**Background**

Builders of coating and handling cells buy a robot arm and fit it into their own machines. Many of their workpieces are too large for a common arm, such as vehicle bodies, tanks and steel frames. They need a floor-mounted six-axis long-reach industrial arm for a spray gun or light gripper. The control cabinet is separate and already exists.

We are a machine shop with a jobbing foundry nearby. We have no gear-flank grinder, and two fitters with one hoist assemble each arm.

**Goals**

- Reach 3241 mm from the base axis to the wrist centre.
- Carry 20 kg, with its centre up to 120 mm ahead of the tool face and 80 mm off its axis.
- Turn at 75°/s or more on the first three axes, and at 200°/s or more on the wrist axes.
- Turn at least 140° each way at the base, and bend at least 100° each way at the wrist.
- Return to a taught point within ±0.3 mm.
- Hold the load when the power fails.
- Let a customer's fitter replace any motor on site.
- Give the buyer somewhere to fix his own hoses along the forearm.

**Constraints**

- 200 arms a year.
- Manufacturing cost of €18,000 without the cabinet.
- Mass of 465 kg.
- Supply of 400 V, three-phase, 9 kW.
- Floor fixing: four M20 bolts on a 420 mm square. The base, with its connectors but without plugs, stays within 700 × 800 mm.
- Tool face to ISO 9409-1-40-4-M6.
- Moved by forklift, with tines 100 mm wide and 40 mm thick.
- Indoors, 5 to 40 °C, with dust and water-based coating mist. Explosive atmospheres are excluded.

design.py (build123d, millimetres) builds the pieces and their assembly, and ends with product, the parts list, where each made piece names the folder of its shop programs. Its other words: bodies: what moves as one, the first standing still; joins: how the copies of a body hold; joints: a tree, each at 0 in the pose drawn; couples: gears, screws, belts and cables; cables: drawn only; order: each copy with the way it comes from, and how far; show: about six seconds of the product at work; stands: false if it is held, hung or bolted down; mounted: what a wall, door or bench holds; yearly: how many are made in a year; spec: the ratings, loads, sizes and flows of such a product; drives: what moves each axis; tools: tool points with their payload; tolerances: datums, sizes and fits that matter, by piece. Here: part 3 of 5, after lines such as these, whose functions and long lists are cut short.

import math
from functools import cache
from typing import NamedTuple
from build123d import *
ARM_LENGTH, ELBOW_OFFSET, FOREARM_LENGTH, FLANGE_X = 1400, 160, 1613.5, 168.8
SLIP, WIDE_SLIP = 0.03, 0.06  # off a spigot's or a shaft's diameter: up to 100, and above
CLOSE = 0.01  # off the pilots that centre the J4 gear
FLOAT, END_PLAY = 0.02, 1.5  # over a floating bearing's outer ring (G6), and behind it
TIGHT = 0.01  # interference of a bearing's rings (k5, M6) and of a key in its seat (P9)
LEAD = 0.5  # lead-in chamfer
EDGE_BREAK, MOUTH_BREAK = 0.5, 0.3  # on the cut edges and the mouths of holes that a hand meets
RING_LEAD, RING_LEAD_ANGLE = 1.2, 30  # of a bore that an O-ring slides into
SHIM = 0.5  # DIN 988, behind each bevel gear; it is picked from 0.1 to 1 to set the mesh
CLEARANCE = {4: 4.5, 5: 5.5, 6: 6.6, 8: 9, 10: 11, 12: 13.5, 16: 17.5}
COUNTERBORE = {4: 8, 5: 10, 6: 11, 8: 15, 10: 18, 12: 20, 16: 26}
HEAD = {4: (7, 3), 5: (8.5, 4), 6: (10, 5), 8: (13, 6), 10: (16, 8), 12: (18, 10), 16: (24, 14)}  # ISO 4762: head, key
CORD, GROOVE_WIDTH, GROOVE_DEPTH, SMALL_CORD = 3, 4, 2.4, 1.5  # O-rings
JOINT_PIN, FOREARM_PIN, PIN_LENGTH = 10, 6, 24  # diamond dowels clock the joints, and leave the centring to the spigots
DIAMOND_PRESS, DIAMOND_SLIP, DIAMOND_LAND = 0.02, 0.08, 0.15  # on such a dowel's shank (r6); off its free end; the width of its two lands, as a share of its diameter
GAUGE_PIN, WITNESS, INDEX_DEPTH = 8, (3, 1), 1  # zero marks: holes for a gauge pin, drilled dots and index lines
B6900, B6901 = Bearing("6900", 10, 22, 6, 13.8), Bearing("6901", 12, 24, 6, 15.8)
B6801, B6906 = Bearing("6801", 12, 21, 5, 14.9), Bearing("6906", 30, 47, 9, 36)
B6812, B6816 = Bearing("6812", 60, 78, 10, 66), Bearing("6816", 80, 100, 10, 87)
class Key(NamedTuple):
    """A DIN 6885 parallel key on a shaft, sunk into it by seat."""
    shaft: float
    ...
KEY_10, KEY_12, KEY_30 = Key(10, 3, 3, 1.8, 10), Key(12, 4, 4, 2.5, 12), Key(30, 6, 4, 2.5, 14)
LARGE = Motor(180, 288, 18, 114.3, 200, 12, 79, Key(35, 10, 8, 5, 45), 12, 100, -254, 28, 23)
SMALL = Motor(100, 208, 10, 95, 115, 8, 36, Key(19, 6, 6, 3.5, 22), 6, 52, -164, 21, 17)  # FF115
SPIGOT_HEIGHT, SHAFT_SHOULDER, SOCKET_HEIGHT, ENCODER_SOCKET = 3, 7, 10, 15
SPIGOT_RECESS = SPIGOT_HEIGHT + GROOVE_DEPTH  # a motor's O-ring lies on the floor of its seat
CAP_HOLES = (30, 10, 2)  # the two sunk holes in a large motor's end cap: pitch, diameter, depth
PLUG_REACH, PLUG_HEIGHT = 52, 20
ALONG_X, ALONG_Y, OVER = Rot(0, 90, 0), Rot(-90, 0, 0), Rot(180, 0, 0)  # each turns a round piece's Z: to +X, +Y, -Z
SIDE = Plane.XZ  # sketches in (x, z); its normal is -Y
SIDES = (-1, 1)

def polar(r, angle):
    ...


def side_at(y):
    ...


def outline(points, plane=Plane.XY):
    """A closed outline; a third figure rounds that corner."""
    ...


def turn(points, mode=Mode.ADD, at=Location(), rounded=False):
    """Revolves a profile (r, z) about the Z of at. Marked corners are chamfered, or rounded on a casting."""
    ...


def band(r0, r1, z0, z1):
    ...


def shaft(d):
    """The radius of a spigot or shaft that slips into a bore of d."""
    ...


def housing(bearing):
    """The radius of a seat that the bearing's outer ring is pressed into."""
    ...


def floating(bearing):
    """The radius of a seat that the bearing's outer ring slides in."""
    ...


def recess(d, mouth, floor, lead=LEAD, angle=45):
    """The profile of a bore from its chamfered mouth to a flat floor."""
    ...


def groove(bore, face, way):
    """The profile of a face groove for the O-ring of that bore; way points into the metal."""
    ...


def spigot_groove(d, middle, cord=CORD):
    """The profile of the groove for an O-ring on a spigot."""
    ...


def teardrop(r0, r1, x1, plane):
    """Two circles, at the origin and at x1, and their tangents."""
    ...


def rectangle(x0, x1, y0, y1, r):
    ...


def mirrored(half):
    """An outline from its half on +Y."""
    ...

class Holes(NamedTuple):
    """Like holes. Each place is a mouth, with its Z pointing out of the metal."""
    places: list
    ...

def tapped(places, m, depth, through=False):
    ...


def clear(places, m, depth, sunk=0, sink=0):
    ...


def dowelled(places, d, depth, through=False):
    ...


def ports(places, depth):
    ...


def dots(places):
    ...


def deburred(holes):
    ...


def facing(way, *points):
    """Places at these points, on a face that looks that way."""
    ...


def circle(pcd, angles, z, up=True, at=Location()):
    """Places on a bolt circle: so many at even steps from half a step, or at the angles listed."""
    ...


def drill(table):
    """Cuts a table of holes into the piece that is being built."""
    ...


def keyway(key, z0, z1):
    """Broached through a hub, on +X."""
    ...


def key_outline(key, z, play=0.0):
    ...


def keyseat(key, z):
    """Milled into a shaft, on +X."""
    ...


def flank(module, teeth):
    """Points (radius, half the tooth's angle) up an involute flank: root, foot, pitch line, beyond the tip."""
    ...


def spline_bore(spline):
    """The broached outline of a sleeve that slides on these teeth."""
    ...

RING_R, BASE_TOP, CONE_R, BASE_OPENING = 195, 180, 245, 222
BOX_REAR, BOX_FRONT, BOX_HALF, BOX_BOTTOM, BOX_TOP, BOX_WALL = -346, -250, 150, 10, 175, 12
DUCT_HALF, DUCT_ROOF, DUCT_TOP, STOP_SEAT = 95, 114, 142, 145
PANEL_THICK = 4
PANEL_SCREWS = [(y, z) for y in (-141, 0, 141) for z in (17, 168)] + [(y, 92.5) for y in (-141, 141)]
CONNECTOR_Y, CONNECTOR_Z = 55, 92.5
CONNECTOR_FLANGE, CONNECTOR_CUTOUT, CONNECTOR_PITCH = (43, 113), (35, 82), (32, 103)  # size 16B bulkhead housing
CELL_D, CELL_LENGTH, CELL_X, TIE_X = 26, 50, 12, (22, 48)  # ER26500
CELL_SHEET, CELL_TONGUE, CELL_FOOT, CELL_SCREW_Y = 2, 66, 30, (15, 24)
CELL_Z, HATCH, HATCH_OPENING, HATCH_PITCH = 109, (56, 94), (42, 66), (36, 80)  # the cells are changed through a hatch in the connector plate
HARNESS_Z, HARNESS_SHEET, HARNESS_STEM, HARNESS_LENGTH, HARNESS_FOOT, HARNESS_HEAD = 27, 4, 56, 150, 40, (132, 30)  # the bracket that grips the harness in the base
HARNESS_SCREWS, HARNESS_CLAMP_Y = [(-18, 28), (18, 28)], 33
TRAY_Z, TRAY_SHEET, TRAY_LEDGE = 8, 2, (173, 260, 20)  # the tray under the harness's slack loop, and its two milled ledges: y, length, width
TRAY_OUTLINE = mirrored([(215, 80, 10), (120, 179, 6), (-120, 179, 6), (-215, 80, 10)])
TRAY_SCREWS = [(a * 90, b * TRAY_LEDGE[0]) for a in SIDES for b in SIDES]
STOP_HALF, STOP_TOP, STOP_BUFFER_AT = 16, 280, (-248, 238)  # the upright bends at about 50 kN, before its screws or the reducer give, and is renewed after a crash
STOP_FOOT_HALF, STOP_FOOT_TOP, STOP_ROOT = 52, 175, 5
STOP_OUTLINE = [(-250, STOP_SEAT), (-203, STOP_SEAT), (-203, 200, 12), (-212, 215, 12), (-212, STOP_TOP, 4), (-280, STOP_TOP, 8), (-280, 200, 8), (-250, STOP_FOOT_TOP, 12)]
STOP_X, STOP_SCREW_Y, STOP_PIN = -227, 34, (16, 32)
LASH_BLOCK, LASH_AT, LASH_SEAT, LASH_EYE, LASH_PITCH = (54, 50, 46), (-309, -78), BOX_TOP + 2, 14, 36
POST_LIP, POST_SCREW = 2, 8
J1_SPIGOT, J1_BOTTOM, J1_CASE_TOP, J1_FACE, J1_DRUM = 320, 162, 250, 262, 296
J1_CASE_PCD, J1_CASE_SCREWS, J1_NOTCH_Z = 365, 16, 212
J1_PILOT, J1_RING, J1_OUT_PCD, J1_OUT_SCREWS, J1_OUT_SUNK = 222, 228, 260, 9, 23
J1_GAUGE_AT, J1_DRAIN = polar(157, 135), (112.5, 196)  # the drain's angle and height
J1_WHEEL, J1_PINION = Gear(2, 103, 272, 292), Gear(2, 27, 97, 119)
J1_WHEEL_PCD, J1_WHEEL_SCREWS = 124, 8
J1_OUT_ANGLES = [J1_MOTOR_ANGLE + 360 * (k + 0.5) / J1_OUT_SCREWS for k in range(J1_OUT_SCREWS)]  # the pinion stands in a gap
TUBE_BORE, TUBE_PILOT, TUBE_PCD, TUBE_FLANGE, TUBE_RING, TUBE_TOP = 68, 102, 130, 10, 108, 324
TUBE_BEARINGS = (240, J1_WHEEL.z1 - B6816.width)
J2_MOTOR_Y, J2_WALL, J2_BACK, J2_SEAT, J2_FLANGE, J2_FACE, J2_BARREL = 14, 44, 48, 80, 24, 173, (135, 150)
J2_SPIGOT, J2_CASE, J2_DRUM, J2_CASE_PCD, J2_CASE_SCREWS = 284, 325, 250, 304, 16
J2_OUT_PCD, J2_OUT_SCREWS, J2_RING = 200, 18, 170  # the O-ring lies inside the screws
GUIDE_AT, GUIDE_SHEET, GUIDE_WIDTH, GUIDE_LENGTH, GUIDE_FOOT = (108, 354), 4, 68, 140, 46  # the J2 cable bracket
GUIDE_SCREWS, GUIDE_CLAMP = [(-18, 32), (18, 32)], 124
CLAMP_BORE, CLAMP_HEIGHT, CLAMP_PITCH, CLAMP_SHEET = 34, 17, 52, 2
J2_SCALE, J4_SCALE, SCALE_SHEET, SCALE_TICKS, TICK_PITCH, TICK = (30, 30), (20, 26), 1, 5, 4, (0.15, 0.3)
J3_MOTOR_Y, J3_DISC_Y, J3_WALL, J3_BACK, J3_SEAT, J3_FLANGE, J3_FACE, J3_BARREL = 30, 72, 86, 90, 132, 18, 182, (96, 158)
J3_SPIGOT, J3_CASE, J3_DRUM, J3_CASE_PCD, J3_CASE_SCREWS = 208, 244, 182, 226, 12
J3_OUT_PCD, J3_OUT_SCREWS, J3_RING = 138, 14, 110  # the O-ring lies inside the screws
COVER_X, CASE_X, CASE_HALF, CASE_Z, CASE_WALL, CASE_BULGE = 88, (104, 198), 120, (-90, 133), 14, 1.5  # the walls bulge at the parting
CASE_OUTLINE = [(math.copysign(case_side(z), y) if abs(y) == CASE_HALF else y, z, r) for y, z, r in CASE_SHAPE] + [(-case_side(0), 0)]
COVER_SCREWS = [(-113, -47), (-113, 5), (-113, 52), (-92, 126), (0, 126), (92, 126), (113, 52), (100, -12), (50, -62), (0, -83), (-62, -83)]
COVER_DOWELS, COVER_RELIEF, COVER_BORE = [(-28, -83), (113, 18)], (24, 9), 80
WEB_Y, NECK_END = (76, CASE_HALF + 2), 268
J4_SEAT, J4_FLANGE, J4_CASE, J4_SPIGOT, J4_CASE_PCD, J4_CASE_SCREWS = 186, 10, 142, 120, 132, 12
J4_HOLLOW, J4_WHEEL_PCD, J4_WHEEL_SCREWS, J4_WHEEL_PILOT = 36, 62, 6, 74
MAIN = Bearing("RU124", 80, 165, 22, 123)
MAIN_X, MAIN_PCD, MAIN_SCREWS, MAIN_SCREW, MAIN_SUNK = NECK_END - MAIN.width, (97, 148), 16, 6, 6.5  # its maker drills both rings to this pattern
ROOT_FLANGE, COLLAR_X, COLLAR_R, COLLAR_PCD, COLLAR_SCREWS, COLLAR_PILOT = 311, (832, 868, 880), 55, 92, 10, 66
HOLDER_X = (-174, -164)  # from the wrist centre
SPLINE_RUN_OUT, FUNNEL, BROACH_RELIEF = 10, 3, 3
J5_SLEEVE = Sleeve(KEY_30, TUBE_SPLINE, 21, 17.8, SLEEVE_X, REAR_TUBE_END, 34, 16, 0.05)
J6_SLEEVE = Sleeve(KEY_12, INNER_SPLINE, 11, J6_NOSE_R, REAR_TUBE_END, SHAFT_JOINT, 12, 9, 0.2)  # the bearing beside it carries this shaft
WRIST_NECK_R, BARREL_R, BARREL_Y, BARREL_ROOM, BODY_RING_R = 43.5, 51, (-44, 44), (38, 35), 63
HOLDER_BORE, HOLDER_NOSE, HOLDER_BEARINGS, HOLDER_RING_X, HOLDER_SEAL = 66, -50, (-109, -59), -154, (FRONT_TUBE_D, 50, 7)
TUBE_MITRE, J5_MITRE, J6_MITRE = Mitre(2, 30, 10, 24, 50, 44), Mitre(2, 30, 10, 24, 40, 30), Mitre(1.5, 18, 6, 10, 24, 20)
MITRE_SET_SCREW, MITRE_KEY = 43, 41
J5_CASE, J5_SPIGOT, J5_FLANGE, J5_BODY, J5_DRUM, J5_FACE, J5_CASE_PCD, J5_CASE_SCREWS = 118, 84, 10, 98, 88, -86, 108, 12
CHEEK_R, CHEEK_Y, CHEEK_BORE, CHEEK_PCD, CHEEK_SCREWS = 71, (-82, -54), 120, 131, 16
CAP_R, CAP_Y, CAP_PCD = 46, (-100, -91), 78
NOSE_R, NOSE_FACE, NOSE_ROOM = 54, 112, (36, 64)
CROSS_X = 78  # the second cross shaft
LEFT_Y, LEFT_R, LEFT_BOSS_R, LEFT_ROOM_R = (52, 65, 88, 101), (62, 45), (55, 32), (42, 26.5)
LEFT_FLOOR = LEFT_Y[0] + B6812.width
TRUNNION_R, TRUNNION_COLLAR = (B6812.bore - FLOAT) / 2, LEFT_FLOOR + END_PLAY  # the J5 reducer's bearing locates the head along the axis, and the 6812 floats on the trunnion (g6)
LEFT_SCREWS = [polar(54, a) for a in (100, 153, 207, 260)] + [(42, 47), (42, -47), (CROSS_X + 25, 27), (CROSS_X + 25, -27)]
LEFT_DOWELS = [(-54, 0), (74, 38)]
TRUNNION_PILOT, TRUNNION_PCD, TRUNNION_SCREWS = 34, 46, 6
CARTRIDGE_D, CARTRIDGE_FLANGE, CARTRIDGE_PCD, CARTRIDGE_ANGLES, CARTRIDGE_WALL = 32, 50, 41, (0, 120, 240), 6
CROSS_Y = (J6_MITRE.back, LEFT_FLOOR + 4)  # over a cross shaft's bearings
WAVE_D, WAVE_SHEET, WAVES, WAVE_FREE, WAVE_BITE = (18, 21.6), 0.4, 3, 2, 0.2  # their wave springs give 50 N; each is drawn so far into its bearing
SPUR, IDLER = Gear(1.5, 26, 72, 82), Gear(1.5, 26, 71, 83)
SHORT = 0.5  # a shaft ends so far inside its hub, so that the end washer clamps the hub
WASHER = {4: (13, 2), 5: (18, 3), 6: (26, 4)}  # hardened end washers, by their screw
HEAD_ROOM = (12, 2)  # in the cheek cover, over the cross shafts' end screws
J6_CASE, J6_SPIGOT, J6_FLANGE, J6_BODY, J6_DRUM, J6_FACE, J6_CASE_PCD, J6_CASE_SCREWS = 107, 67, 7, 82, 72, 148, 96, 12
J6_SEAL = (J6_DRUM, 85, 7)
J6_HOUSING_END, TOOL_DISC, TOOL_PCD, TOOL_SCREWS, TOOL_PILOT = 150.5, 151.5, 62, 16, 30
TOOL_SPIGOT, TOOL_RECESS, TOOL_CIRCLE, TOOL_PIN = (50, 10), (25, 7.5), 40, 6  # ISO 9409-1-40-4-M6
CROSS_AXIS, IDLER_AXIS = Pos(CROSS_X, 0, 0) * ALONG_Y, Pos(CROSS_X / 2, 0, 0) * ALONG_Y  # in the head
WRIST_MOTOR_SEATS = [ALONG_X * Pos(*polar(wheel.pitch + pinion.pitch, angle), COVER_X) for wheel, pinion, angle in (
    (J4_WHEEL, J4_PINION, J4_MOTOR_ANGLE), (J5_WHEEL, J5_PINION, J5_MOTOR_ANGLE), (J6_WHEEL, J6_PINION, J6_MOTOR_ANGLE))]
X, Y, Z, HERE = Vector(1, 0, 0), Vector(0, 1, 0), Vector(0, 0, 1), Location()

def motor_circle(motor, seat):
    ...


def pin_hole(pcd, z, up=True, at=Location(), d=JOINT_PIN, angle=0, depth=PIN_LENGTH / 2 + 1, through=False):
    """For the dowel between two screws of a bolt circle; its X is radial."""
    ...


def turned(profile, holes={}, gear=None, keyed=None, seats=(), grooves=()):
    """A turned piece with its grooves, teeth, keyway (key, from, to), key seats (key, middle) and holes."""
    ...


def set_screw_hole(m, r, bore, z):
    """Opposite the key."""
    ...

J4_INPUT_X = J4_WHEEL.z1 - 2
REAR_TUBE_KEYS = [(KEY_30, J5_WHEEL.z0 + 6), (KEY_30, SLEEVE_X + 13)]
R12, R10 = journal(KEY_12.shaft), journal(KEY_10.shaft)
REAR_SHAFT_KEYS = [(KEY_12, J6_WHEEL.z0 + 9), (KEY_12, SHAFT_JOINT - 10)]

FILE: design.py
def sleeve_blank(sleeve):
    key, spline, r, nose, start, keyed, bore, *_ = sleeve
    minor, step = spline.pitch - spline.module, keyed + BROACH_RELIEF
    mouth = recess(bore, sleeve.end, sleeve.plain, RING_LEAD, RING_LEAD_ANGLE)[1:4]
    return [(key.shaft / 2, start, 0.3), (nose, start), (nose, start + 1), (r, start + 1, LEAD), (r, sleeve.end, LEAD), *mouth, (minor, spline.z1 + 1), (minor, step), (key.shaft / 2, keyed)]


def sleeve_reliefs(sleeve):
    """The broaches run out in these grooves: the keyway's from behind, and the spline's from the front."""
    return [band(0, sleeve.key.roof + 0.8, z, z + BROACH_RELIEF) for z in sorted({sleeve.keyed, sleeve.spline.z0 - BROACH_RELIEF - 1})]


J5_SLEEVE_HOLES = {"set": set_screw_hole(5, J5_SLEEVE.r, KEY_30.shaft, REAR_TUBE_KEYS[1][1])}
J6_SLEEVE_HOLES = {"set": set_screw_hole(4, J6_SLEEVE.r, KEY_12.shaft, REAR_SHAFT_KEYS[1][1])}


def coupling(sleeve, holes):
    with BuildPart() as piece:
        turn(sleeve_blank(sleeve))
        for relief in sleeve_reliefs(sleeve):
            turn(relief, Mode.SUBTRACT)
        extrude(outline(spline_bore(sleeve.spline), Plane.XY.offset(sleeve.end)), sleeve.spline.z0 - 2 - sleeve.end, mode=Mode.SUBTRACT)
        keyway(sleeve.key, sleeve.start, sleeve.keyed + 1)
        drill(holes)
    return piece.part


def make_j5_coupling():
    return coupling(J5_SLEEVE, J5_SLEEVE_HOLES)


def make_j6_coupling():
    return coupling(J6_SLEEVE, J6_SLEEVE_HOLES)


HOLDER_SEAL_X, HOLDER_NECK = HOLDER_BEARINGS[0] - 3, 38  # the seal lies behind both bearings, and the room before it is packed with grease
HOLDER_MOUTH = HOLDER_SEAL[1] / 2 + LEAD
HOLDER = [
    (HOLDER_MOUTH, HOLDER_X[0] - 4, LEAD), (shaft(HOLDER_BORE), HOLDER_X[0] - 4, LEAD), (shaft(HOLDER_BORE), HOLDER_X[0]), (COLLAR_R, HOLDER_X[0], LEAD), (COLLAR_R, HOLDER_X[1], LEAD), (shaft(HOLDER_BORE), HOLDER_X[1]),
    (shaft(HOLDER_BORE), -144), (30, -138), (30, HOLDER_NOSE, LEAD), (housing(B6906), HOLDER_NOSE, LEAD), (housing(B6906), HOLDER_BEARINGS[1]),
    (HOLDER_NECK / 2, HOLDER_BEARINGS[1]), (HOLDER_NECK / 2, HOLDER_BEARINGS[0] + B6906.width), (housing(B6906), HOLDER_BEARINGS[0] + B6906.width), (housing(B6906), HOLDER_SEAL_X, LEAD),
    (HOLDER_SEAL[1] / 2, HOLDER_SEAL_X), (HOLDER_SEAL[1] / 2, HOLDER_SEAL_X - HOLDER_SEAL[2]), (HOLDER_MOUTH, HOLDER_SEAL_X - HOLDER_SEAL[2] - 2)]
HOLDER_HOLES = {"flange": clear(circle(COLLAR_PCD, COLLAR_SCREWS, HOLDER_X[1]), 6, HOLDER_X[1] - HOLDER_X[0]),
                "pin": pin_hole(COLLAR_PCD, HOLDER_X[0], False, d=FOREARM_PIN, depth=HOLDER_X[1] - HOLDER_X[0], through=True)}


def make_pinion_holder():
    with BuildPart() as holder:
        turn(HOLDER)
        turn(spigot_groove(HOLDER_BORE, HOLDER_RING_X), Mode.SUBTRACT)
        drill(HOLDER_HOLES)
    return holder.part


CROSS_SHOULDERS = CROSS_Y[0] + B6900.width, CROSS_Y[1] - B6900.width
SPRING_SEAT = CROSS_SHOULDERS[1] - END_PLAY  # the bearing at the bevel gear locates a cross shaft; the other floats, and a wave spring under it pulls the way that the gear thrusts
CROSS_BORE = [(floating(B6900), CROSS_Y[1], 0.3), (floating(B6900), SPRING_SEAT), (WAVE_D[0] / 2, SPRING_SEAT), (WAVE_D[0] / 2, CROSS_SHOULDERS[0]), (housing(B6900), CROSS_SHOULDERS[0]), (housing(B6900), CROSS_Y[0], 0.3)]
TRUNNION = [(shaft(TRUNNION_PILOT), CROSS_Y[0], LEAD), (shaft(TRUNNION_PILOT), BARREL_Y[1]), (TRUNNION_R, BARREL_Y[1], 1), (TRUNNION_R, TRUNNION_COLLAR), (32.5, TRUNNION_COLLAR), (32.5, CROSS_Y[1], LEAD), *CROSS_BORE]
TRUNNION_HOLES = {"flange": clear(circle(TRUNNION_PCD, TRUNNION_SCREWS, CROSS_Y[1]), 4, CROSS_Y[1] - BARREL_Y[1], 5)}
CARTRIDGE = [(shaft(CARTRIDGE_D), CROSS_Y[0], LEAD), (shaft(CARTRIDGE_D), LEFT_FLOOR), (CARTRIDGE_FLANGE / 2, LEFT_FLOOR), (CARTRIDGE_FLANGE / 2, CROSS_Y[1], 0.3), *CROSS_BORE]
CARTRIDGE_HOLES = {"flange": clear(circle(CARTRIDGE_PCD, CARTRIDGE_ANGLES, CROSS_Y[1]), 4, CROSS_Y[1] - LEFT_FLOOR)}


def make_trunnion():
    return turned(TRUNNION, TRUNNION_HOLES)


def make_bearing_cartridge():
    return turned(CARTRIDGE, CARTRIDGE_HOLES)


CROSS_ENDS = J6_MITRE.front + SHORT, SPUR.z1 - SHORT
CROSS_SHAFT = [(0, CROSS_ENDS[0]), (R10, CROSS_ENDS[0], LEAD), (R10, CROSS_SHOULDERS[0]), (6.5, CROSS_SHOULDERS[0]), (6.5, CROSS_SHOULDERS[1]), (R10, CROSS_SHOULDERS[1]), (R10, CROSS_ENDS[1], LEAD), (0, CROSS_ENDS[1])]
CROSS_KEYS = [(KEY_10, CROSS_ENDS[0] + 7), (KEY_10, CROSS_ENDS[1] - 7)]
CROSS_SHAFT_HOLES = {"inner": tapped(facing(-Z, (0, 0, CROSS_ENDS[0])), 4, 10), "outer": tapped(facing(Z, (0, 0, CROSS_ENDS[1])), 4, 10)}


def make_cross_shaft():
    return turned(CROSS_SHAFT, CROSS_SHAFT_HOLES, seats=CROSS_KEYS)


SPUR_BLANK = [(5, CROSS_Y[1]), (6.9, CROSS_Y[1]), (6.9, CROSS_Y[1] + 1), (10, CROSS_Y[1] + 1), (10, SPUR.z0), (SPUR.tip, SPUR.z0), (SPUR.tip, SPUR.z1), (5, SPUR.z1, 0.3)]
IDLER_SHOULDERS = IDLER.z0 + B6801.width, IDLER.z1 - B6801.width
IDLER_BLANK = [(housing(B6801), IDLER.z0, 0.3), (IDLER.tip, IDLER.z0), (IDLER.tip, IDLER.z1), (housing(B6801), IDLER.z1, 0.3), (housing(B6801), IDLER_SHOULDERS[1]), (9.5, IDLER_SHOULDERS[1]),
               (9.5, IDLER_SHOULDERS[0]), (housing(B6801), IDLER_SHOULDERS[0])]
STUD_D, STUD_PRESS = 10, 0.04
STUD_END = IDLER.z0 - 0.1  # the end washer seats on the stud, and doesn't load the balls
STUD = [(0, STUD_END), (R12, STUD_END, 0.3), (R12, IDLER.z1), (7.4, IDLER.z1), (7.4, LEFT_Y[2]), ((STUD_D + STUD_PRESS) / 2, LEFT_Y[2]), ((STUD_D + STUD_PRESS) / 2, LEFT_Y[3] - SHORT, LEAD), (0, LEFT_Y[3] - SHORT)]
STUD_HOLES = {"end": tapped(facing(-Z, (0, 0, STUD_END)), 4, 10)}


def make_cheek_gear():
    return turned(SPUR_BLANK, gear=SPUR, keyed=(KEY_10, CROSS_Y[1], SPUR.z1))


def make_idler_gear():
    return turned(IDLER_BLANK, gear=IDLER)


def make_idler_stud():
    return turned(STUD, STUD_HOLES)

J5_COVER = [(0, CAP_Y[0]), (CAP_R, CAP_Y[0], 1), (CAP_R, CAP_Y[1]), (CHEEK_R, CAP_Y[1], LEAD), (CHEEK_R, CHEEK_Y[0], LEAD), (shaft(CHEEK_BORE), CHEEK_Y[0]), (shaft(CHEEK_BORE), CHEEK_Y[0] + 3, LEAD),
            (53, CHEEK_Y[0] + 3), (53, CHEEK_Y[0]), (J5_DRUM / 2, CHEEK_Y[0], LEAD), (J5_DRUM / 2, J5_FACE), (0, J5_FACE)]
J5_COVER_HOLES = {
    "cheek": deburred(clear(circle(CHEEK_PCD, CHEEK_SCREWS, CAP_Y[1], False), 4, CHEEK_Y[0] - CAP_Y[1], 4.2)),
    "output": deburred(clear(circle(CAP_PCD, CHEEK_SCREWS, CAP_Y[0], False), 5, J5_FACE - CAP_Y[0], 5.2))}


def make_j5_cover():
    return turned(J5_COVER, J5_COVER_HOLES)


J6_SEAT = NOSE_FACE + J6_FLANGE
J6_SEAL_X = J6_FACE - J6_SEAL[2]
J6_HOUSING = [(J6_BODY / 2, J6_SEAT, LEAD), (J6_CASE / 2, J6_SEAT, LEAD), (J6_CASE / 2, J6_HOUSING_END, 0.3), (J6_SEAL[1] / 2, J6_HOUSING_END, LEAD), (J6_SEAL[1] / 2, J6_SEAL_X), (J6_BODY / 2, J6_SEAL_X)]
J6_HOUSING_HOLES = {"case": clear(circle(J6_CASE_PCD, J6_CASE_SCREWS, J6_HOUSING_END), 4, J6_HOUSING_END - J6_SEAT, 8), "zero": dots(facing(X, (J6_CASE / 2, 0, J6_HOUSING_END - 4)))}


def make_j6_housing():
    return turned(J6_HOUSING, J6_HOUSING_HOLES)


TOOL_FACE = FLANGE_X - TOOL_SPIGOT[1]
TOOL_FLANGE = [(0, J6_FACE - 3), (shaft(TOOL_PILOT), J6_FACE - 3, LEAD), (shaft(TOOL_PILOT), J6_FACE), (J6_DRUM / 2 - 1, J6_FACE), (J6_DRUM / 2 - 1, TOOL_DISC), (J6_CASE / 2, TOOL_DISC, LEAD), (J6_CASE / 2, TOOL_FACE, 1),
               (TOOL_SPIGOT[0] / 2, TOOL_FACE), (TOOL_SPIGOT[0] / 2, FLANGE_X, LEAD), (TOOL_RECESS[0] / 2, FLANGE_X, LEAD), (TOOL_RECESS[0] / 2, FLANGE_X - TOOL_RECESS[1]), (0, FLANGE_X - TOOL_RECESS[1])]
TOOL_HOLES = {
    "output": deburred(clear(circle(TOOL_PCD, TOOL_SCREWS, TOOL_FACE), 4, TOOL_FACE - J6_FACE, 4.4)),
    "tool": deburred(tapped(circle(TOOL_CIRCLE, 4, FLANGE_X), 6, 10)),
    "pin": deburred(dowelled(circle(TOOL_CIRCLE, [0], FLANGE_X), TOOL_PIN, 8)),
    "zero": dots(facing(X, (J6_CASE / 2, 0, TOOL_DISC + 3)))}


def make_tool_flange():
    return turned(TOOL_FLANGE, TOOL_HOLES)


def post_profile(post):
    """The shank stays off the floor of its seat."""
    bore, sink, end, lip = CLEARANCE[POST_SCREW] / 2, COUNTERBORE[POST_SCREW] / 2, 0.5 - post.shank, post.neck / 2 + POST_LIP
    return [(bore, end), (shaft(post.d), end, LEAD), (shaft(post.d), 0), (post.collar / 2, 0, LEAD), (post.collar / 2, post.ring_z[0], LEAD), (lip, post.ring_z[0]), (lip, post.height, 1),
            (sink, post.height), (sink, post.height - post.sunk), (bore, post.height - post.sunk)]


def make_stop_post(post):
    """The lip keeps the buffer ring on the neck."""
    with BuildPart() as piece:
        turn(post_profile(post))
        turn(band(post.neck / 2, post.collar / 2, *post.ring_z), Mode.SUBTRACT)
    return piece.part


# ================================================================ milled pieces
COVER_THICK = CASE_X[0] - COVER_X
COVER_HOLES = {
    "case": deburred(clear(facing(-X, *[(COVER_X, y, z) for y, z in COVER_SCREWS]), 5, COVER_THICK, 5.5)),
    "dowel": dowelled(facing(-X, *[(COVER_X, y, z) for y, z in COVER_DOWELS]), 6, COVER_THICK, True),
    "motor": tapped([place for seat in WRIST_MOTOR_SEATS for place in motor_circle(SMALL, seat)], SMALL.screw, COVER_THICK, True)}


def make_gear_case_cover():
    with BuildPart() as cover:
        extrude(outline(CASE_OUTLINE, Plane.YZ.offset(COVER_X)), COVER_THICK)
        chamfer(cover.edges().filter_by(Axis.X, reverse=True), EDGE_BREAK)
        for seat in WRIST_MOTOR_SEATS:
            turn(recess(SMALL.spigot, 0, SPIGOT_RECESS), Mode.SUBTRACT, seat)
            turn(band(0, COVER_BORE / 2, 0, COVER_THICK), Mode.SUBTRACT, seat)
        turn(band(0, COVER_RELIEF[0] / 2, CASE_X[0] - COVER_RELIEF[1], CASE_X[0]), Mode.SUBTRACT, ALONG_X)
        drill(COVER_HOLES)
    return cover.part


LEFT_THICK, LEFT_CHAMFER = LEFT_Y[3] - LEFT_Y[2], 1.5
CHEEK_COVER_HOLES = {
    "head": deburred(clear(facing(Y, *[(x, LEFT_Y[3], z) for x, z in LEFT_SCREWS]), 4, LEFT_THICK, 4.5)),
    "dowel": dowelled(facing(Y, *[(x, LEFT_Y[3], z) for x, z in LEFT_DOWELS]), 4, LEFT_THICK, True),
    "stud": dowelled(facing(Y, (CROSS_X / 2, LEFT_Y[3], 0)), STUD_D, LEFT_THICK, True),
    "ports": ports(facing(Y, (0, LEFT_Y[3], 30), (CROSS_X, LEFT_Y[3], -18)), LEFT_THICK)}


def make_cheek_cover():
    with BuildPart() as cover:
        extrude(teardrop(*LEFT_R, CROSS_X, side_at(LEFT_Y[3])), LEFT_THICK, dir=-Y)
        chamfer(cover.edges().group_by(Axis.Y)[-1], LEFT_CHAMFER)
        chamfer(cover.edges().group_by(Axis.Y)[0], EDGE_BREAK)
        for axis in (ALONG_Y, CROSS_AXIS):
            turn(band(0, HEAD_ROOM[0] / 2, LEFT_Y[2], LEFT_Y[2] + HEAD_ROOM[1]), Mode.SUBTRACT, axis)
        drill(CHEEK_COVER_HOLES)
    return cover.part


BUFFERS = [place for s in SIDES for place in facing(Y * s, (STOP_BUFFER_AT[0], s * STOP_HALF, STOP_BUFFER_AT[1]))]
STOP_HOLES = {
    "base": clear(facing(Z, *[(STOP_X, s * STOP_SCREW_Y, STOP_FOOT_TOP) for s in SIDES]), 16, STOP_FOOT_TOP - STOP_SEAT),
    "pin": dowelled(facing(-Z, (STOP_X, 0, STOP_SEAT)), STOP_PIN[0], STOP_PIN[1] / 2 + 1),
    "buffer": tapped(BUFFERS[:1], 12, 2 * STOP_HALF, True)}


def make_j1_stop_block():
    with BuildPart() as block:
        extrude(outline(STOP_OUTLINE, SIDE), STOP_FOOT_HALF, both=True)
        tee = mirrored([(STOP_SEAT, STOP_FOOT_HALF), (STOP_FOOT_TOP, STOP_FOOT_HALF), (STOP_FOOT_TOP, STOP_HALF, STOP_ROOT), (STOP_TOP, STOP_HALF)])
        extrude(outline(tee, Plane((STOP_X, 0, 0), x_dir=Z, z_dir=X)), STOP_TOP, both=True, mode=Mode.INTERSECT)
        drill(STOP_HOLES)
    return block.part


LASH_OUTLINE = rectangle(-LASH_BLOCK[0] / 2, LASH_BLOCK[0] / 2, -LASH_BLOCK[1] / 2, LASH_BLOCK[1] / 2, 6)
LASH_HOLES = {
    "base": clear(facing(Z, *[(s * LASH_PITCH / 2, 0, LASH_BLOCK[2]) for s in SIDES]), 6, LASH_BLOCK[2], 7),
    "eye": Holes(facing(-Y, (0, -LASH_BLOCK[1] / 2, LASH_BLOCK[2] - 18)), LASH_EYE, LASH_BLOCK[1], True)}


def make_lashing_block():
    with BuildPart() as block:
        extrude(outline(LASH_OUTLINE), LASH_BLOCK[2])
        drill(LASH_HOLES)
    return block.part


# ================================================================ sheet pieces
PANEL = Location(Plane((BOX_REAR, 0, 0), x_dir=-Y, z_dir=-X))  # its X runs across, its Y up
PANEL_OUTLINE = rectangle(-BOX_HALF + 1, BOX_HALF - 1, BOX_BOTTOM, BOX_TOP, 6)
PANEL_CUTOUTS = [rectangle(s * CONNECTOR_Y - CONNECTOR_CUTOUT[0] / 2, s * CONNECTOR_Y + CONNECTOR_CUTOUT[0] / 2, CONNECTOR_Z - CONNECTOR_CUTOUT[1] / 2, CONNECTOR_Z + CONNECTOR_CUTOUT[1] / 2, 2) for s in SIDES]
PANEL_CUTOUTS.append(rectangle(-HATCH_OPENING[0] / 2, HATCH_OPENING[0] / 2, CELL_Z - HATCH_OPENING[1] / 2, CELL_Z + HATCH_OPENING[1] / 2, 4))
HATCH_AT, HATCH_OUTLINE = PANEL * Pos(0, CELL_Z, PANEL_THICK), rectangle(-HATCH[0] / 2, HATCH[0] / 2, -HATCH[1] / 2, HATCH[1] / 2, 4)
HATCH_SCREWS = [(a * HATCH_PITCH[0] / 2, b * HATCH_PITCH[1] / 2) for a in SIDES for b in SIDES]
CONNECTOR_SCREWS = [(a * CONNECTOR_PITCH[0] / 2, b * CONNECTOR_PITCH[1] / 2) for a in SIDES for b in SIDES]
PANEL_HOLES = {
    "box": clear([Pos(y, z, PANEL_THICK) for y, z in PANEL_SCREWS], 5, PANEL_THICK),
    "connector": tapped([Pos(s * CONNECTOR_Y + x, CONNECTOR_Z + y, PANEL_THICK) for s in SIDES for x, y in CONNECTOR_SCREWS], 4, PANEL_THICK, True),
    "bracket": tapped([Pos(x, CELL_Z + y, PANEL_THICK) for x, y in HATCH_SCREWS] + [Pos(x, HARNESS_Z + z, PANEL_THICK) for x, z in HARNESS_SCREWS], 4, PANEL_THICK, True)}
HATCH_HOLES = {
    "plate": clear([Pos(x, y, PANEL_THICK) for x, y in HATCH_SCREWS], 4, PANEL_THICK),
    "bracket": tapped([Pos(0, y, PANEL_THICK) for y in CELL_SCREW_Y], 4, PANEL_THICK, True)}


def make_connector_plate():
    with BuildPart() as plate:
        extrude(outline(PANEL_OUTLINE), PANEL_THICK)
        for cutout in PANEL_CUTOUTS:
            extrude(outline(cutout), PANEL_THICK, mode=Mode.SUBTRACT)
        drill(PANEL_HOLES)
    return plate.part


def make_battery_hatch():
    with BuildPart() as hatch:
        extrude(outline(HATCH_OUTLINE), PANEL_THICK)
        drill(HATCH_HOLES)
    return hatch.part


TRAY = Pos(0, 0, TRAY_Z) * OVER
TRAY_HOLES = {"base": clear([Pos(x, y, TRAY_SHEET) for x, y in TRAY_SCREWS], 5, TRAY_SHEET), "hand": Holes([Pos(0, 0, TRAY_SHEET)], BASE_OPENING, TRAY_SHEET, True)}


def make_harness_tray():
    with BuildPart() as tray:
        extrude(outline(TRAY_OUTLINE), TRAY_SHEET)
        drill(TRAY_HOLES)
    return tray.part


def angle_bracket(sheet, width, leg, foot, holes):
    """The leg lies on z = 0 along +Y, the foot on y = 0 along +Z; the inside radius is one thickness."""
    with BuildPart() as bracket:
        extrude(outline([(0, 0, 2 * sheet), (leg, 0), (leg, sheet), (sheet, sheet, sheet), (sheet, foot), (0, foot)], Plane.YZ), width / 2, both=True)
        drill(holes)
    return bracket.part


GUIDE_HOLES = {
    "turret": clear(facing(Y, *[(x, GUIDE_SHEET, z) for x, z in GUIDE_SCREWS]), 8, GUIDE_SHEET),
    "clamp": tapped([Pos(s * CLAMP_PITCH / 2, GUIDE_CLAMP, GUIDE_SHEET) for s in SIDES], 4, GUIDE_SHEET, True)}
CELL_BRACKET = Location(Plane((BOX_REAR - PANEL_THICK, 0, CELL_Z - CELL_SHEET / 2), x_dir=-Y, z_dir=Z))
CELL_HOLES = {"plate": clear(facing(Y, *[(0, CELL_SHEET, y + CELL_SHEET / 2) for y in CELL_SCREW_Y]), 4, CELL_SHEET)}


HARNESS_BRACKET = Location(Plane((BOX_REAR, 0, HARNESS_Z), x_dir=-Y, z_dir=Z))
HARNESS_CLAMPS = [Pos(s * HARNESS_CLAMP_Y, HARNESS_LENGTH - HARNESS_HEAD[1] / 2, HARNESS_SHEET) for s in SIDES]
HARNESS_OUTLINE = rectangle(-HARNESS_HEAD[0] / 2, HARNESS_HEAD[0] / 2, HARNESS_LENGTH - HARNESS_HEAD[1], HARNESS_LENGTH, 4)
HARNESS_HOLES = {
    "plate": clear(facing(Y, *[(x, HARNESS_SHEET, z) for x, z in HARNESS_SCREWS]), 4, HARNESS_SHEET),
    "clamp": tapped([clamp * Pos(s * CLAMP_PITCH / 2, 0, 0) for clamp in HARNESS_CLAMPS for s in SIDES], 4, HARNESS_SHEET, True)}


def make_harness_bracket():
    stem = angle_bracket(HARNESS_SHEET, HARNESS_STEM, HARNESS_LENGTH, HARNESS_FOOT, {})
    with BuildPart() as bracket:
        add(stem)
        extrude(outline(HARNESS_OUTLINE), HARNESS_SHEET)
        drill(HARNESS_HOLES)
    return bracket.part


def make_cable_bracket():
    return angle_bracket(GUIDE_SHEET, GUIDE_WIDTH, GUIDE_LENGTH, GUIDE_FOOT, GUIDE_HOLES)


def make_battery_bracket():
    return angle_bracket(CELL_SHEET, CELL_D, CELL_TONGUE, CELL_FOOT, CELL_HOLES)


def ticks(size):
    """(y, from x, to x) of a zero scale's ticks; the middle one is the longest."""
    middle = SCALE_TICKS // 2
    return [((k - middle) * TICK_PITCH, 1 - size[0] / 2, (0.25 if k == middle else -0.1) * size[0]) for k in range(SCALE_TICKS)]


def make_zero_scale(size):
    with BuildPart() as plate:
        extrude(outline(rectangle(-size[0] / 2, size[0] / 2, -size[1] / 2, size[1] / 2, 1)), SCALE_SHEET)
        for y, start, end in ticks(size):
            with Locations(((start + end) / 2, y, SCALE_SHEET)):
                Box(end - start, TICK[0], 2 * TICK[1], mode=Mode.SUBTRACT)
    return plate.part


# ================================================================ bought units
# Ratings and masses are those of the catalogue sizes. Motor lengths, the J1 case, the housings of the strain wave sets and the holes of the outputs are to this robot's order.
def motor_stations(motor):
    """Down from the flange: front shield, stator, rear shield, brake, encoder."""
    shield = -motor.flange - 6
    rear = -round(0.66 * motor.length)
    return shield, (rear + 22, shield - 22), (rear - 14, rear), -round(0.84 * motor.length), -round(0.93 * motor.length)


def motor_ring(motor):
    return round(motor.spigot) - 2 * CORD


def motor_holes(motor):
    return {"flange": clear(circle(motor.pcd, 4, -motor.flange, False), motor.screw, motor.flange)}


def motor_sockets(motor):
    """Power with brake, and encoder; their threads differ, so that the plugs can't be crossed. Each place's Z points out of the motor and its X toward the flange."""
    return [(Location(Plane((motor.side / 2, s * motor.socket_y, motor.socket_z), x_dir=Z, z_dir=X)), thread) for s, thread in zip(SIDES, (motor.socket, ENCODER_SOCKET))]


def make_motor_frame(motor):
    half, stub, room = motor.side / 2, motor.key.shaft / 2 + 2.5, motor.side / 2 - 8
    shield, _, rear, _, _ = motor_stations(motor)
    with BuildPart() as frame:
        with BuildSketch(Plane.XY.offset(-motor.length)):
            Rectangle(motor.side, motor.side)
            with PolarLocations(motor.pcd / 2 - HEAD[motor.screw][0] / 2 - 1.5 + motor.side * 0.7, 4, 45):  # flutes for the screws
                Circle(motor.side * 0.7, mode=Mode.SUBTRACT)
        extrude(amount=motor.length - motor.flange)
        extrude(outline(rectangle(-half, half, -half, half, motor.flange * 0.8), Plane.XY.offset(-motor.flange)), motor.flange)
        turn([(0, 0), (shaft(motor.spigot), 0), (shaft(motor.spigot), SPIGOT_HEIGHT, LEAD), (0, SPIGOT_HEIGHT)])
        for socket, thread in motor_sockets(motor):
            turn(band(0, thread / 2, 0, SOCKET_HEIGHT), at=socket)
        turn([(0, 4 - motor.length), (room, 4 - motor.length), (room, rear[0]), (stub + 8, rear[0]), (stub + 8, rear[0] + 2), (2 * stub, rear[0] + 2), (2 * stub, rear[1]), (room, rear[1]), (room, shield),
              (2 * stub, shield), (2 * stub, shield + 12), (stub + 0.3, shield + 12), (stub + 0.3, SPIGOT_HEIGHT), (0, SPIGOT_HEIGHT)], Mode.SUBTRACT)
        if motor is LARGE:
            pitch, d, depth = CAP_HOLES
            with Locations(*[(0, s * pitch / 2, -motor.length) for s in SIDES]):
                Cylinder(d / 2, 2 * depth, mode=Mode.SUBTRACT)
        drill(motor_holes(motor))
    return frame.part


def make_stator(motor):
    (z0, z1), bore, back = motor_stations(motor)[1], motor.rotor / 2 + 0.6, motor.side / 2 - 8
    return turned([(bore, z0), (bore + 2, z0), (bore + 2, z0 - 16, 3), (back - 4, z0 - 16, 3), (back - 4, z0), (back, z0),
                   (back, z1), (back - 4, z1), (back - 4, z1 + 16, 3), (bore + 2, z1 + 16, 3), (bore + 2, z1), (bore, z1)])


def rotor_holes(motor):
    return {"end": tapped([Pos(0, 0, motor.reach)], motor.end_screw, round(2.4 * motor.end_screw + 1))}


def make_rotor(motor):
    """With its keyed shaft, and the stub that carries the brake disc and the encoder's code disc."""
    shield, (z0, z1), rear, _, encoder = motor_stations(motor)
    stub, end = motor.key.shaft / 2 + 2.5, shaft(motor.key.shaft)
    with BuildPart() as rotor:
        turn([(0, encoder + 4), (4, encoder + 4), (4, rear[0] - 20), (stub - 0.03, rear[0] - 20), (stub - 0.03, rear[1] + 0.1), (stub + 3, rear[1] + 0.1), (stub + 3, z0), (motor.rotor / 2, z0), (motor.rotor / 2, z1),
              (stub + 3, z1), (stub + 3, shield - 0.1), (stub - 0.03, shield - 0.1), (stub - 0.03, SHAFT_SHOULDER), (end, SHAFT_SHOULDER), (end, motor.reach, LEAD), (0, motor.reach)])
        extrude(key_outline(motor.key, SHAFT_SHOULDER + 3 + motor.key.length / 2, SLIP), motor.key.height)
        drill(rotor_holes(motor))
    return rotor.part


def make_motor_bearing(motor):
    stub = motor.key.shaft / 2 + 2.5
    return turned(band(stub, 2 * stub, 0, 12))


def make_brake(motor):
    _, _, rear, back, _ = motor_stations(motor)
    stub, r = motor.key.shaft / 2 + 2.5, motor.side / 2 - 14
    return turned([(5, back), (r, back, 2), (r, rear[0] - 14), (r - 3, rear[0] - 14), (r - 3, rear[0] - 6), (r, rear[0] - 6), (r, rear[0]), (stub + 1, rear[0]), (stub + 1, rear[0] - 21), (5, rear[0] - 21)])


def make_encoder(motor):
    _, _, _, back, end = motor_stations(motor)
    return turned([(0, end), (22, end), (22, back), (4.5, back), (4.5, end + 3), (0, end + 3)])


def make_encoder_board(motor):
    end = motor_stations(motor)[4]
    with BuildPart() as board:
        turn(band(0, 21, end - 1.6, end))
        with Locations((0, 0, end - 2.2), (0, 13, end - 2.2)):
            Box(10, 8, 1.2)
    return board.part


def make_plug(thread):
    """An angled, keyed circular plug; its cable leaves toward +X."""
    r = thread / 2 + 2
    with BuildPart() as plug:
        turn([(thread / 2, 0), (r, 0, LEAD), (r, SOCKET_HEIGHT + 2, LEAD), (r - 1, SOCKET_HEIGHT + 2), (r - 1, PLUG_HEIGHT + r - 2, 3), (0, PLUG_HEIGHT + r - 2), (0, SOCKET_HEIGHT + 1), (thread / 2, SOCKET_HEIGHT + 1)])
        turn([(0, 0), (r - 4.5, 0), (r - 4.5, PLUG_REACH - 14), (r - 3.5, PLUG_REACH - 14), (r - 3.5, PLUG_REACH, 1.5), (0, PLUG_REACH)], at=Pos(0, 0, PLUG_HEIGHT + 1) * ALONG_X)
    return plug.part


# J1: hollow cycloidal reducer, size 200C
J1_CASE_HOLES = {
    "base": clear(circle(J1_CASE_PCD, J1_CASE_SCREWS, J1_NOTCH_Z), 12, J1_NOTCH_Z - BASE_TOP),
    "drain": ports(facing((*polar(1, J1_DRAIN[0]), 0), (*polar(RING_R, J1_DRAIN[0]), J1_DRAIN[1])), RING_R - J1_DRUM / 2 + 6),
    "gauge": dowelled(facing(Z, (*J1_GAUGE_AT, J1_CASE_TOP)), GAUGE_PIN, 12)}
J1_OUTPUT_HOLES = {
    "turret": clear(circle(J1_OUT_PCD, J1_OUT_ANGLES, J1_BOTTOM, False), 16, J1_FACE - J1_BOTTOM, J1_OUT_SUNK),
    "pin": pin_hole(J1_OUT_PCD, J1_FACE, angle=90),
    "tube": tapped(circle(TUBE_PCD, 4, J1_BOTTOM, False), 6, 12)}
J1_CENTRE_HOLES = {"wheel": tapped(circle(J1_WHEEL_PCD, J1_WHEEL_SCREWS, J1_WHEEL.z0), 6, 9, True)}


def race(r, z0, z1, gap=0.0):
    """The step between a reducer's two main bearings, from z0 to z1."""
    way = math.copysign(gap, z1 - z0)
    return [(r - gap, z0 - way), (r - 5 - gap, z0 - way), (r - 5 - gap, z1 + way), (r - gap, z1 + way)]


def make_j1_case():
    bore = J1_DRUM / 2 + 0.1
    with BuildPart() as case:
        turn([(bore, J1_BOTTOM), (shaft(J1_SPIGOT), J1_BOTTOM, 1), (shaft(J1_SPIGOT), BASE_TOP), (RING_R, BASE_TOP, LEAD), (RING_R, J1_CASE_TOP - 4, 1), (RING_R - 25, J1_CASE_TOP - 4), (RING_R - 29, J1_CASE_TOP), (bore, J1_CASE_TOP), *race(bore, 226, 186)])
        with BuildSketch(Plane.XY.offset(J1_NOTCH_Z)):
            with PolarLocations(J1_CASE_PCD / 2 + 10, J1_CASE_SCREWS, 180 / J1_CASE_SCREWS):
                SlotCenterToCenter(20, 26)
        extrude(amount=J1_CASE_TOP - J1_NOTCH_Z, mode=Mode.SUBTRACT)
        drill(J1_CASE_HOLES)
    return case.part


def make_j1_output():
    r = J1_DRUM / 2 + 0.1
    with BuildPart() as carrier:
        turn([(TUBE_PILOT / 2, J1_BOTTOM, LEAD), (r - 0.1, J1_BOTTOM), *race(r, 186, 226, 0.1), (r - 0.1, J1_FACE, 1), (shaft(J1_PILOT), J1_FACE), (shaft(J1_PILOT), J1_FACE + 4, LEAD),
              (104, J1_FACE + 4), (104, J1_FACE), (58.1, J1_FACE), (58.1, TUBE_BEARINGS[0] - 2), (TUBE_PILOT / 2, TUBE_BEARINGS[0] - 2)])
        turn(groove(J1_RING, J1_FACE, -1), Mode.SUBTRACT)
        turn(groove(TUBE_RING, J1_BOTTOM, 1), Mode.SUBTRACT)
        drill(J1_OUTPUT_HOLES)
    return carrier.part


def make_j1_centre_gear():
    seat, low = housing(B6816), TUBE_BEARINGS[0]
    return turned([(seat, low - 1, LEAD), (58, low - 1), (58, J1_FACE + 1), (70, J1_FACE + 1), (70, J1_WHEEL.z0), (shaft(2 * seat), J1_WHEEL.z0), (shaft(2 * seat), TUBE_BEARINGS[1], LEAD),
                   (46, TUBE_BEARINGS[1]), (46, low + B6816.width), (seat, low + B6816.width)], J1_CENTRE_HOLES)


# J2 and J3: cycloidal reducers, sizes 320E and 110E
J2_CASE_HOLES = {"turret": clear(circle(J2_CASE_PCD, J2_CASE_SCREWS, J2_SEAT + J2_FLANGE), 12, J2_FLANGE), "pin": pin_hole(J2_CASE_PCD, J2_SEAT, False)}
J3_CASE_HOLES = {"elbow": clear(circle(J3_CASE_PCD, J3_CASE_SCREWS, J3_SEAT + J3_FLANGE), 10, J3_FLANGE), "pin": pin_hole(J3_CASE_PCD, J3_SEAT, False)}
J2_OUTPUT_HOLES = {"arm": tapped(circle(J2_OUT_PCD, J2_OUT_SCREWS, J2_FACE), 12, 24), "pin": pin_hole(J2_OUT_PCD, J2_FACE)}
J3_OUTPUT_HOLES = {"arm": tapped(circle(J3_OUT_PCD, J3_OUT_SCREWS, J3_FACE), 10, 23), "pin": pin_hole(J3_OUT_PCD, J3_FACE)}
J2_INPUT, J3_INPUT = (28, 100), (20, 80)  # an input gear's hub radius, and its end from the motor's flange
SPIGOT_RING = 8  # the O-ring on a case's spigot lies so far behind its flange


def cycloid_case(back, seat, flange, spigot, outside, barrel, drum, holes):
    bore = drum / 2 + 0.1
    with BuildPart() as case:
        turn([(bore, back + 4), (spigot / 2 - 5, back + 4, 1), (spigot / 2 - 5, seat - 13), (shaft(spigot), seat - 13, LEAD), (shaft(spigot), seat), (outside / 2, seat, LEAD), (outside / 2, seat + flange, LEAD),
              (barrel[0], seat + flange), (*barrel, 1), (bore, barrel[1]), *race(bore, seat + flange - 8, back + 22)])
        turn(spigot_groove(spigot, seat - SPIGOT_RING), Mode.SUBTRACT)
        drill(holes)
    return case.part


def cycloid_output(back, seat, flange, face, drum, hub, ring, holes):
    r = drum / 2 + 0.1
    with BuildPart() as carrier:
        turn([(hub + 0.5, back), (shaft(drum), back, 1), *[(min(x, shaft(drum)), z) for x, z in race(r, back + 22, seat + flange - 8, 0.1)], (shaft(drum), face, 1), (hub + 0.5, face, 1)])
        turn(groove(ring, face, -1), Mode.SUBTRACT)
        drill(holes)
    return carrier.part


def make_j2_case():
    return cycloid_case(J2_BACK, J2_SEAT, J2_FLANGE, J2_SPIGOT, J2_CASE, J2_BARREL, J2_DRUM, J2_CASE_HOLES)


def make_j2_output():
    return cycloid_output(J2_BACK, J2_SEAT, J2_FLANGE, J2_FACE, J2_DRUM, J2_INPUT[0], J2_RING, J2_OUTPUT_HOLES)


def make_j3_case():
    return cycloid_case(J3_BACK, J3_SEAT, J3_FLANGE, J3_SPIGOT, J3_CASE, J3_BARREL, J3_DRUM, J3_CASE_HOLES)


def make_j3_output():
    return cycloid_output(J3_BACK, J3_SEAT, J3_FLANGE, J3_FACE, J3_DRUM, J3_INPUT[0], J3_RING, J3_OUTPUT_HOLES)


def make_input_gear(motor, hub, end):
    bore, hole = motor.key.shaft / 2, CLEARANCE[motor.end_screw] / 2
    return turned([(bore, SHAFT_SHOULDER + 1, LEAD), (hub, SHAFT_SHOULDER + 1, 1), (hub, end - 14), (hub * 0.6, end - 10), (hub * 0.6, end, 1), (hole, end), (hole, motor.reach), (bore, motor.reach)],
                  keyed=(motor.key, SHAFT_SHOULDER, SHAFT_SHOULDER + motor.key.length + 6))


# J4: hollow strain wave gear, size 32, and the crossed-roller bearing that carries the forearm
J4_CASE_HOLES = {"housing": clear(circle(J4_CASE_PCD, J4_CASE_SCREWS, J4_SEAT - J4_FLANGE, False), 5, J4_FLANGE)}
J4_OUTPUT_HOLES = {"hub": tapped(circle(MAIN_PCD[0], MAIN_SCREWS, MAIN_X), MAIN_SCREW, 14, True), "pin": pin_hole(MAIN_PCD[0], MAIN_X, d=FOREARM_PIN, depth=11)}
J4_INPUT_HOLES = {"wheel": tapped(circle(J4_WHEEL_PCD, J4_WHEEL_SCREWS, J4_INPUT_X, False), 4, 8, True)}
MAIN_OUTER_HOLES = {"housing": clear(circle(MAIN_PCD[1], MAIN_SCREWS, NECK_END), MAIN_SCREW, MAIN.width, MAIN_SUNK)}
MAIN_INNER_HOLES = {"hub": clear(circle(MAIN_PCD[0], MAIN_SCREWS, NECK_END), MAIN_SCREW, MAIN.width), "pin": pin_hole(MAIN_PCD[0], NECK_END, d=FOREARM_PIN, depth=MAIN.width, through=True)}


def make_j4_circular_spline():
    back = J4_SEAT - J4_FLANGE
    return turned([(23.1, back - 5), (56, back - 5, 1), (56, back), (J4_CASE / 2, back, LEAD), (J4_CASE / 2, J4_SEAT), ((J4_SPIGOT - CLOSE) / 2, J4_SEAT), ((J4_SPIGOT - CLOSE) / 2, 204, LEAD), (41.1, 204), (41.1, 181), (23.1, 181)], J4_CASE_HOLES)


def make_j4_flexspline():
    return turned([(40, 183), (41, 183), (41, MAIN_X - 14), (57, MAIN_X - 14), (57, MAIN_X, LEAD), ((MAIN.bore - CLOSE) / 2, MAIN_X), ((MAIN.bore - CLOSE) / 2, MAIN_X + 6, LEAD),
                   (23.1, MAIN_X + 6), (23.1, MAIN_X - 16), (40, MAIN_X - 16)], J4_OUTPUT_HOLES)


def make_j4_wave_generator():
    return turned([(20.5, J4_INPUT_X), (shaft(J4_WHEEL_PILOT), J4_INPUT_X, LEAD), (shaft(J4_WHEEL_PILOT), J4_INPUT_X + 8), (23, J4_INPUT_X + 8), (23, 184), (39.9, 184), (39.9, 198), (23, 198), (23, MAIN_X), (J4_HOLLOW / 2, MAIN_X),
                   (J4_HOLLOW / 2, J4_INPUT_X + 5), (20.5, J4_INPUT_X + 2)], J4_INPUT_HOLES)


def make_main_ring(inner):
    r, middle, gap = MAIN.inner_land / 2, MAIN_X + MAIN.width / 2, 0 if inner else 0.1
    vee = [(r + gap, MAIN_X), (r + gap, middle - 4), (r + gap - 4, middle), (r + gap, middle + 4), (r + gap, NECK_END)]
    edge = MAIN.bore / 2 if inner else (MAIN.outside - CLOSE) / 2
    return turned([*vee, (edge, NECK_END, LEAD), (edge, MAIN_X, LEAD)], MAIN_INNER_HOLES if inner else MAIN_OUTER_HOLES)


# J5 and J6: strain wave gears, sizes 32 and 25, with output bearing and input shaft. The seat is z = 0 and the output looks to +Z.
class WaveGear(NamedTuple):
    outside: float
    spigot: float
    spigot_depth: float
    flange: float
    body: float
    body_end: float
    drum: float
    face: float
    cup: float
    pilot: float  # a recess in the output
    key: Key
    shoulder: float  # of the input shaft
    tip: float
    end_screw: int
    case_screws: tuple  # circle, count
    out_screws: tuple  # circle, count, thread, depth

    @property
    def ring(self):
        """The bore of the O-ring in its seat."""
        return self.spigot + 6

    @property
    def key_middle(self):
        return self.tip + 1.5 + self.key.length / 2


J5_GEAR = WaveGear(J5_CASE, J5_SPIGOT, 3, J5_FLANGE, J5_BODY, 36, J5_DRUM, BARREL_Y[0] - J5_FACE, 80, 30, KEY_12, J5_MITRE.back + BARREL_Y[0], J5_MITRE.front + SHORT + BARREL_Y[0], 5,
                   (J5_CASE_PCD, J5_CASE_SCREWS), (CAP_PCD, CHEEK_SCREWS, 5, 9))
J6_GEAR = WaveGear(J6_CASE, J6_SPIGOT, 9, J6_FLANGE, J6_BODY, 28, J6_DRUM, J6_FACE - NOSE_FACE, 62, TOOL_PILOT, KEY_10, CROSS_X + J6_MITRE.back - NOSE_FACE, CROSS_X + J6_MITRE.front + SHORT - NOSE_FACE, 4,
                   (J6_CASE_PCD, J6_CASE_SCREWS), (TOOL_PCD, TOOL_SCREWS, 4, 7))

def wave_holes(g):
    """In the case, the output and the input shaft."""
    return ({"case": clear(circle(*g.case_screws, g.flange), 4, g.flange)}, {"output": tapped(circle(*g.out_screws[:2], g.face), *g.out_screws[2:])},
            {"end": tapped(facing(-Z, (0, 0, g.tip)), g.end_screw, 2 * g.end_screw + 2)})


def make_circular_spline(g):
    bore = g.drum / 2 + 0.1
    with BuildPart() as spline:
        turn([(g.key.shaft / 2 + 2.1, -g.spigot_depth), (shaft(g.spigot), -g.spigot_depth, LEAD), (shaft(g.spigot), 0), (g.outside / 2, 0, 0.3), (g.outside / 2, g.flange, 0.3), (shaft(g.body), g.flange), (shaft(g.body), g.body_end, LEAD),
              (bore, g.body_end), (bore, g.face - 15), (g.cup / 2 + 0.1, g.face - 15), (g.cup / 2 + 0.1, 3), (g.key.shaft / 2 + 2.1, 3)])
        turn(groove(g.ring, 0, 1), Mode.SUBTRACT)
        drill(wave_holes(g)[0])
    return spline.part


def make_flexspline(g):
    return turned([(g.cup / 2 - 1, 4), (g.cup / 2, 4), (g.cup / 2, g.face - 14.9), (shaft(g.drum), g.face - 14.9), (shaft(g.drum), g.face, LEAD), (g.pilot / 2, g.face, LEAD), (g.pilot / 2, g.face - 4), (0, g.face - 4),
                   (0, g.face - 16), (g.cup / 2 - 1, g.face - 16)], wave_holes(g)[1])


def make_wave_generator(g):
    with BuildPart() as generator:
        turn([(0, g.tip), (shaft(g.key.shaft), g.tip, LEAD), (shaft(g.key.shaft), g.shoulder), (g.key.shaft / 2 + 2, g.shoulder), (g.key.shaft / 2 + 2, 5), (g.cup / 2 - 1.1, 5), (g.cup / 2 - 1.1, 16), (0, 16)])
        keyseat(g.key, g.key_middle)
        drill(wave_holes(g)[2])
    return generator.part


TUBE_MITRE_HOLES = {"set": set_screw_hole(5, TUBE_MITRE.hub / 2, KEY_30.shaft, MITRE_SET_SCREW)}


def make_mitre_gear(g, key, nose, holes={}):
    """Stock gears, hardened and lapped in pairs on a bevel generator, with finished bore and keyway."""
    cone, root, back = g.module * g.teeth / math.sqrt(2), -1.25 * g.module, g.back - SHIM
    toe, spur = 1 - g.face / cone, g.teeth * math.sqrt(2)  # the teeth are those of the back cone's spur gear

    def point(along, up):
        return (along + up) / math.sqrt(2), (along - up) / math.sqrt(2)

    def section(share):
        side = [(r * math.sin(math.radians(a)) * share - 0.02, (r * math.cos(math.radians(a)) - cone) * share) for r, a in flank(g.module, spur)[1:]]
        r, z = point(cone * share, 0)
        with BuildSketch(Plane((r, 0, z), x_dir=-Y, z_dir=X + Z)) as tooth:
            with BuildLine():
                foot, tip, sunk = side[0], side[-1], (root - 0.6) * share
                for s in SIDES:
                    ThreePointArc(*[(s * t, h) for t, h in side])
                Polyline(foot, (foot[0], sunk), (-foot[0], sunk), (-foot[0], foot[1]))
                Line(tip, (-tip[0], tip[1]))
            make_face()
        return tooth.sketch

    with BuildPart() as gear:
        small, heel = point(cone * toe - 0.3, root * toe), point(cone + 0.3, root - 2)
        turn([(key.shaft / 2, g.front), (small[0] - 0.5, g.front), small, point(cone + 0.3, root), heel, (g.hub / 2, heel[1]), (g.hub / 2, back - 1), (nose, back - 1), (nose, back), (key.shaft / 2, back)])
        tooth = loft([section(toe), section(1)], ruled=True, mode=Mode.PRIVATE)
        with PolarLocations(0, g.teeth):
            add(tooth)
        keyway(key, g.front - 1, g.back)
        drill(holes)
    return gear.part


# ================================================================ standard parts
@cache
def make_screw(m, length):
    """ISO 4762."""
    head, key = HEAD[m]
    with BuildPart() as screw:
        turn([(0, -length), (m / 2, -length, min(0.12 * m, 0.6)), (m / 2, 0), (head / 2, 0), (head / 2, m, m / 10), (0, m)])
        with BuildSketch(Plane.XY.offset(m)):
            RegularPolygon(key / 2, 6, major_radius=False)
        extrude(amount=-0.55 * m, mode=Mode.SUBTRACT)
    return screw.part


@cache
def make_set_screw(m, length):
    """ISO 4026, and DIN 906 plugs."""
    with BuildPart() as screw:
        turn([(0, -length), (m / 2, -length, 0.12 * m), (m / 2, 0), (0, 0)])
        with BuildSketch():
            RegularPolygon(m / 4, 6, major_radius=False)
        extrude(amount=-0.4 * length, mode=Mode.SUBTRACT)
    return screw.part


@cache
def make_dowel(d, length):
    return turned([(0, 0), (d / 2, 0, d / 10), (d / 2, length, d / 10), (0, length)])


@cache
def make_diamond_dowel(d, shank, length):
    """Its round shank is pressed in. Its free end bears on two lands across Y, and has room along X."""
    pressed, r, edge = (d + DIAMOND_PRESS) / 2, (d - DIAMOND_SLIP) / 2, DIAMOND_LAND * d / 2
    with BuildPart() as pin:
        turn([(0, 0), (pressed, 0, d / 10), (pressed, shank), (r, shank), (r, length, d / 10), (0, length)])
        for s in SIDES:
            extrude(outline(mirrored([(s * 0.7 * r, 0.2 * r), (s * edge, r), (s * d, r)]), Plane.XY.offset(shank)), length - shank, mode=Mode.SUBTRACT)
    return pin.part


@cache
def make_washer(m):
    return turned(band(CLEARANCE[m] / 2, WASHER[m][0] / 2, 0, WASHER[m][1]))


def make_wave_spring():
    def section(step):
        z = (END_PLAY + WAVE_BITE - WAVE_SHEET) * (1 - math.cos(math.pi * step / 6)) / 2
        out = Vector(*polar(1, 30 * step / WAVES))
        return outline(band(WAVE_D[0] / 2, WAVE_D[1] / 2, z, z + WAVE_SHEET), Plane((0, 0, 0), x_dir=out, z_dir=out.cross(Z)))

    with BuildPart() as spring:
        wave = loft([section(step) for step in range(13)], mode=Mode.PRIVATE)
        with PolarLocations(0, WAVES):
            add(wave)
    return spring.part


SHIM_OUTSIDE = {10: 16, 12: 18, 30: 42}  # DIN 988


def make_shim(key):
    return turned(band(key.shaft / 2 + 0.05, SHIM_OUTSIDE[key.shaft] / 2, 0, SHIM))


@cache
def make_key(key):
    with BuildPart() as part:
        extrude(key_outline(key, 0, -TIGHT), key.height)
    return part.part


@cache
def make_inner_ring(b):
    return turned([(b.bore / 2, 0, 0.3), (b.inner_land / 2, 0), (b.inner_land / 2, b.width), (b.bore / 2, b.width, 0.3)])


@cache
def make_outer_ring(b):
    """With its balls and seals."""
    return turned([(b.inner_land / 2 + 0.05, 0.3), (b.outside / 2 - 2, 0.3), (b.outside / 2 - 2, 0), (b.outside / 2, 0, 0.3), (b.outside / 2, b.width, 0.3), (b.outside / 2 - 2, b.width), (b.outside / 2 - 2, b.width - 0.3), (b.inner_land / 2 + 0.05, b.width - 0.3)])
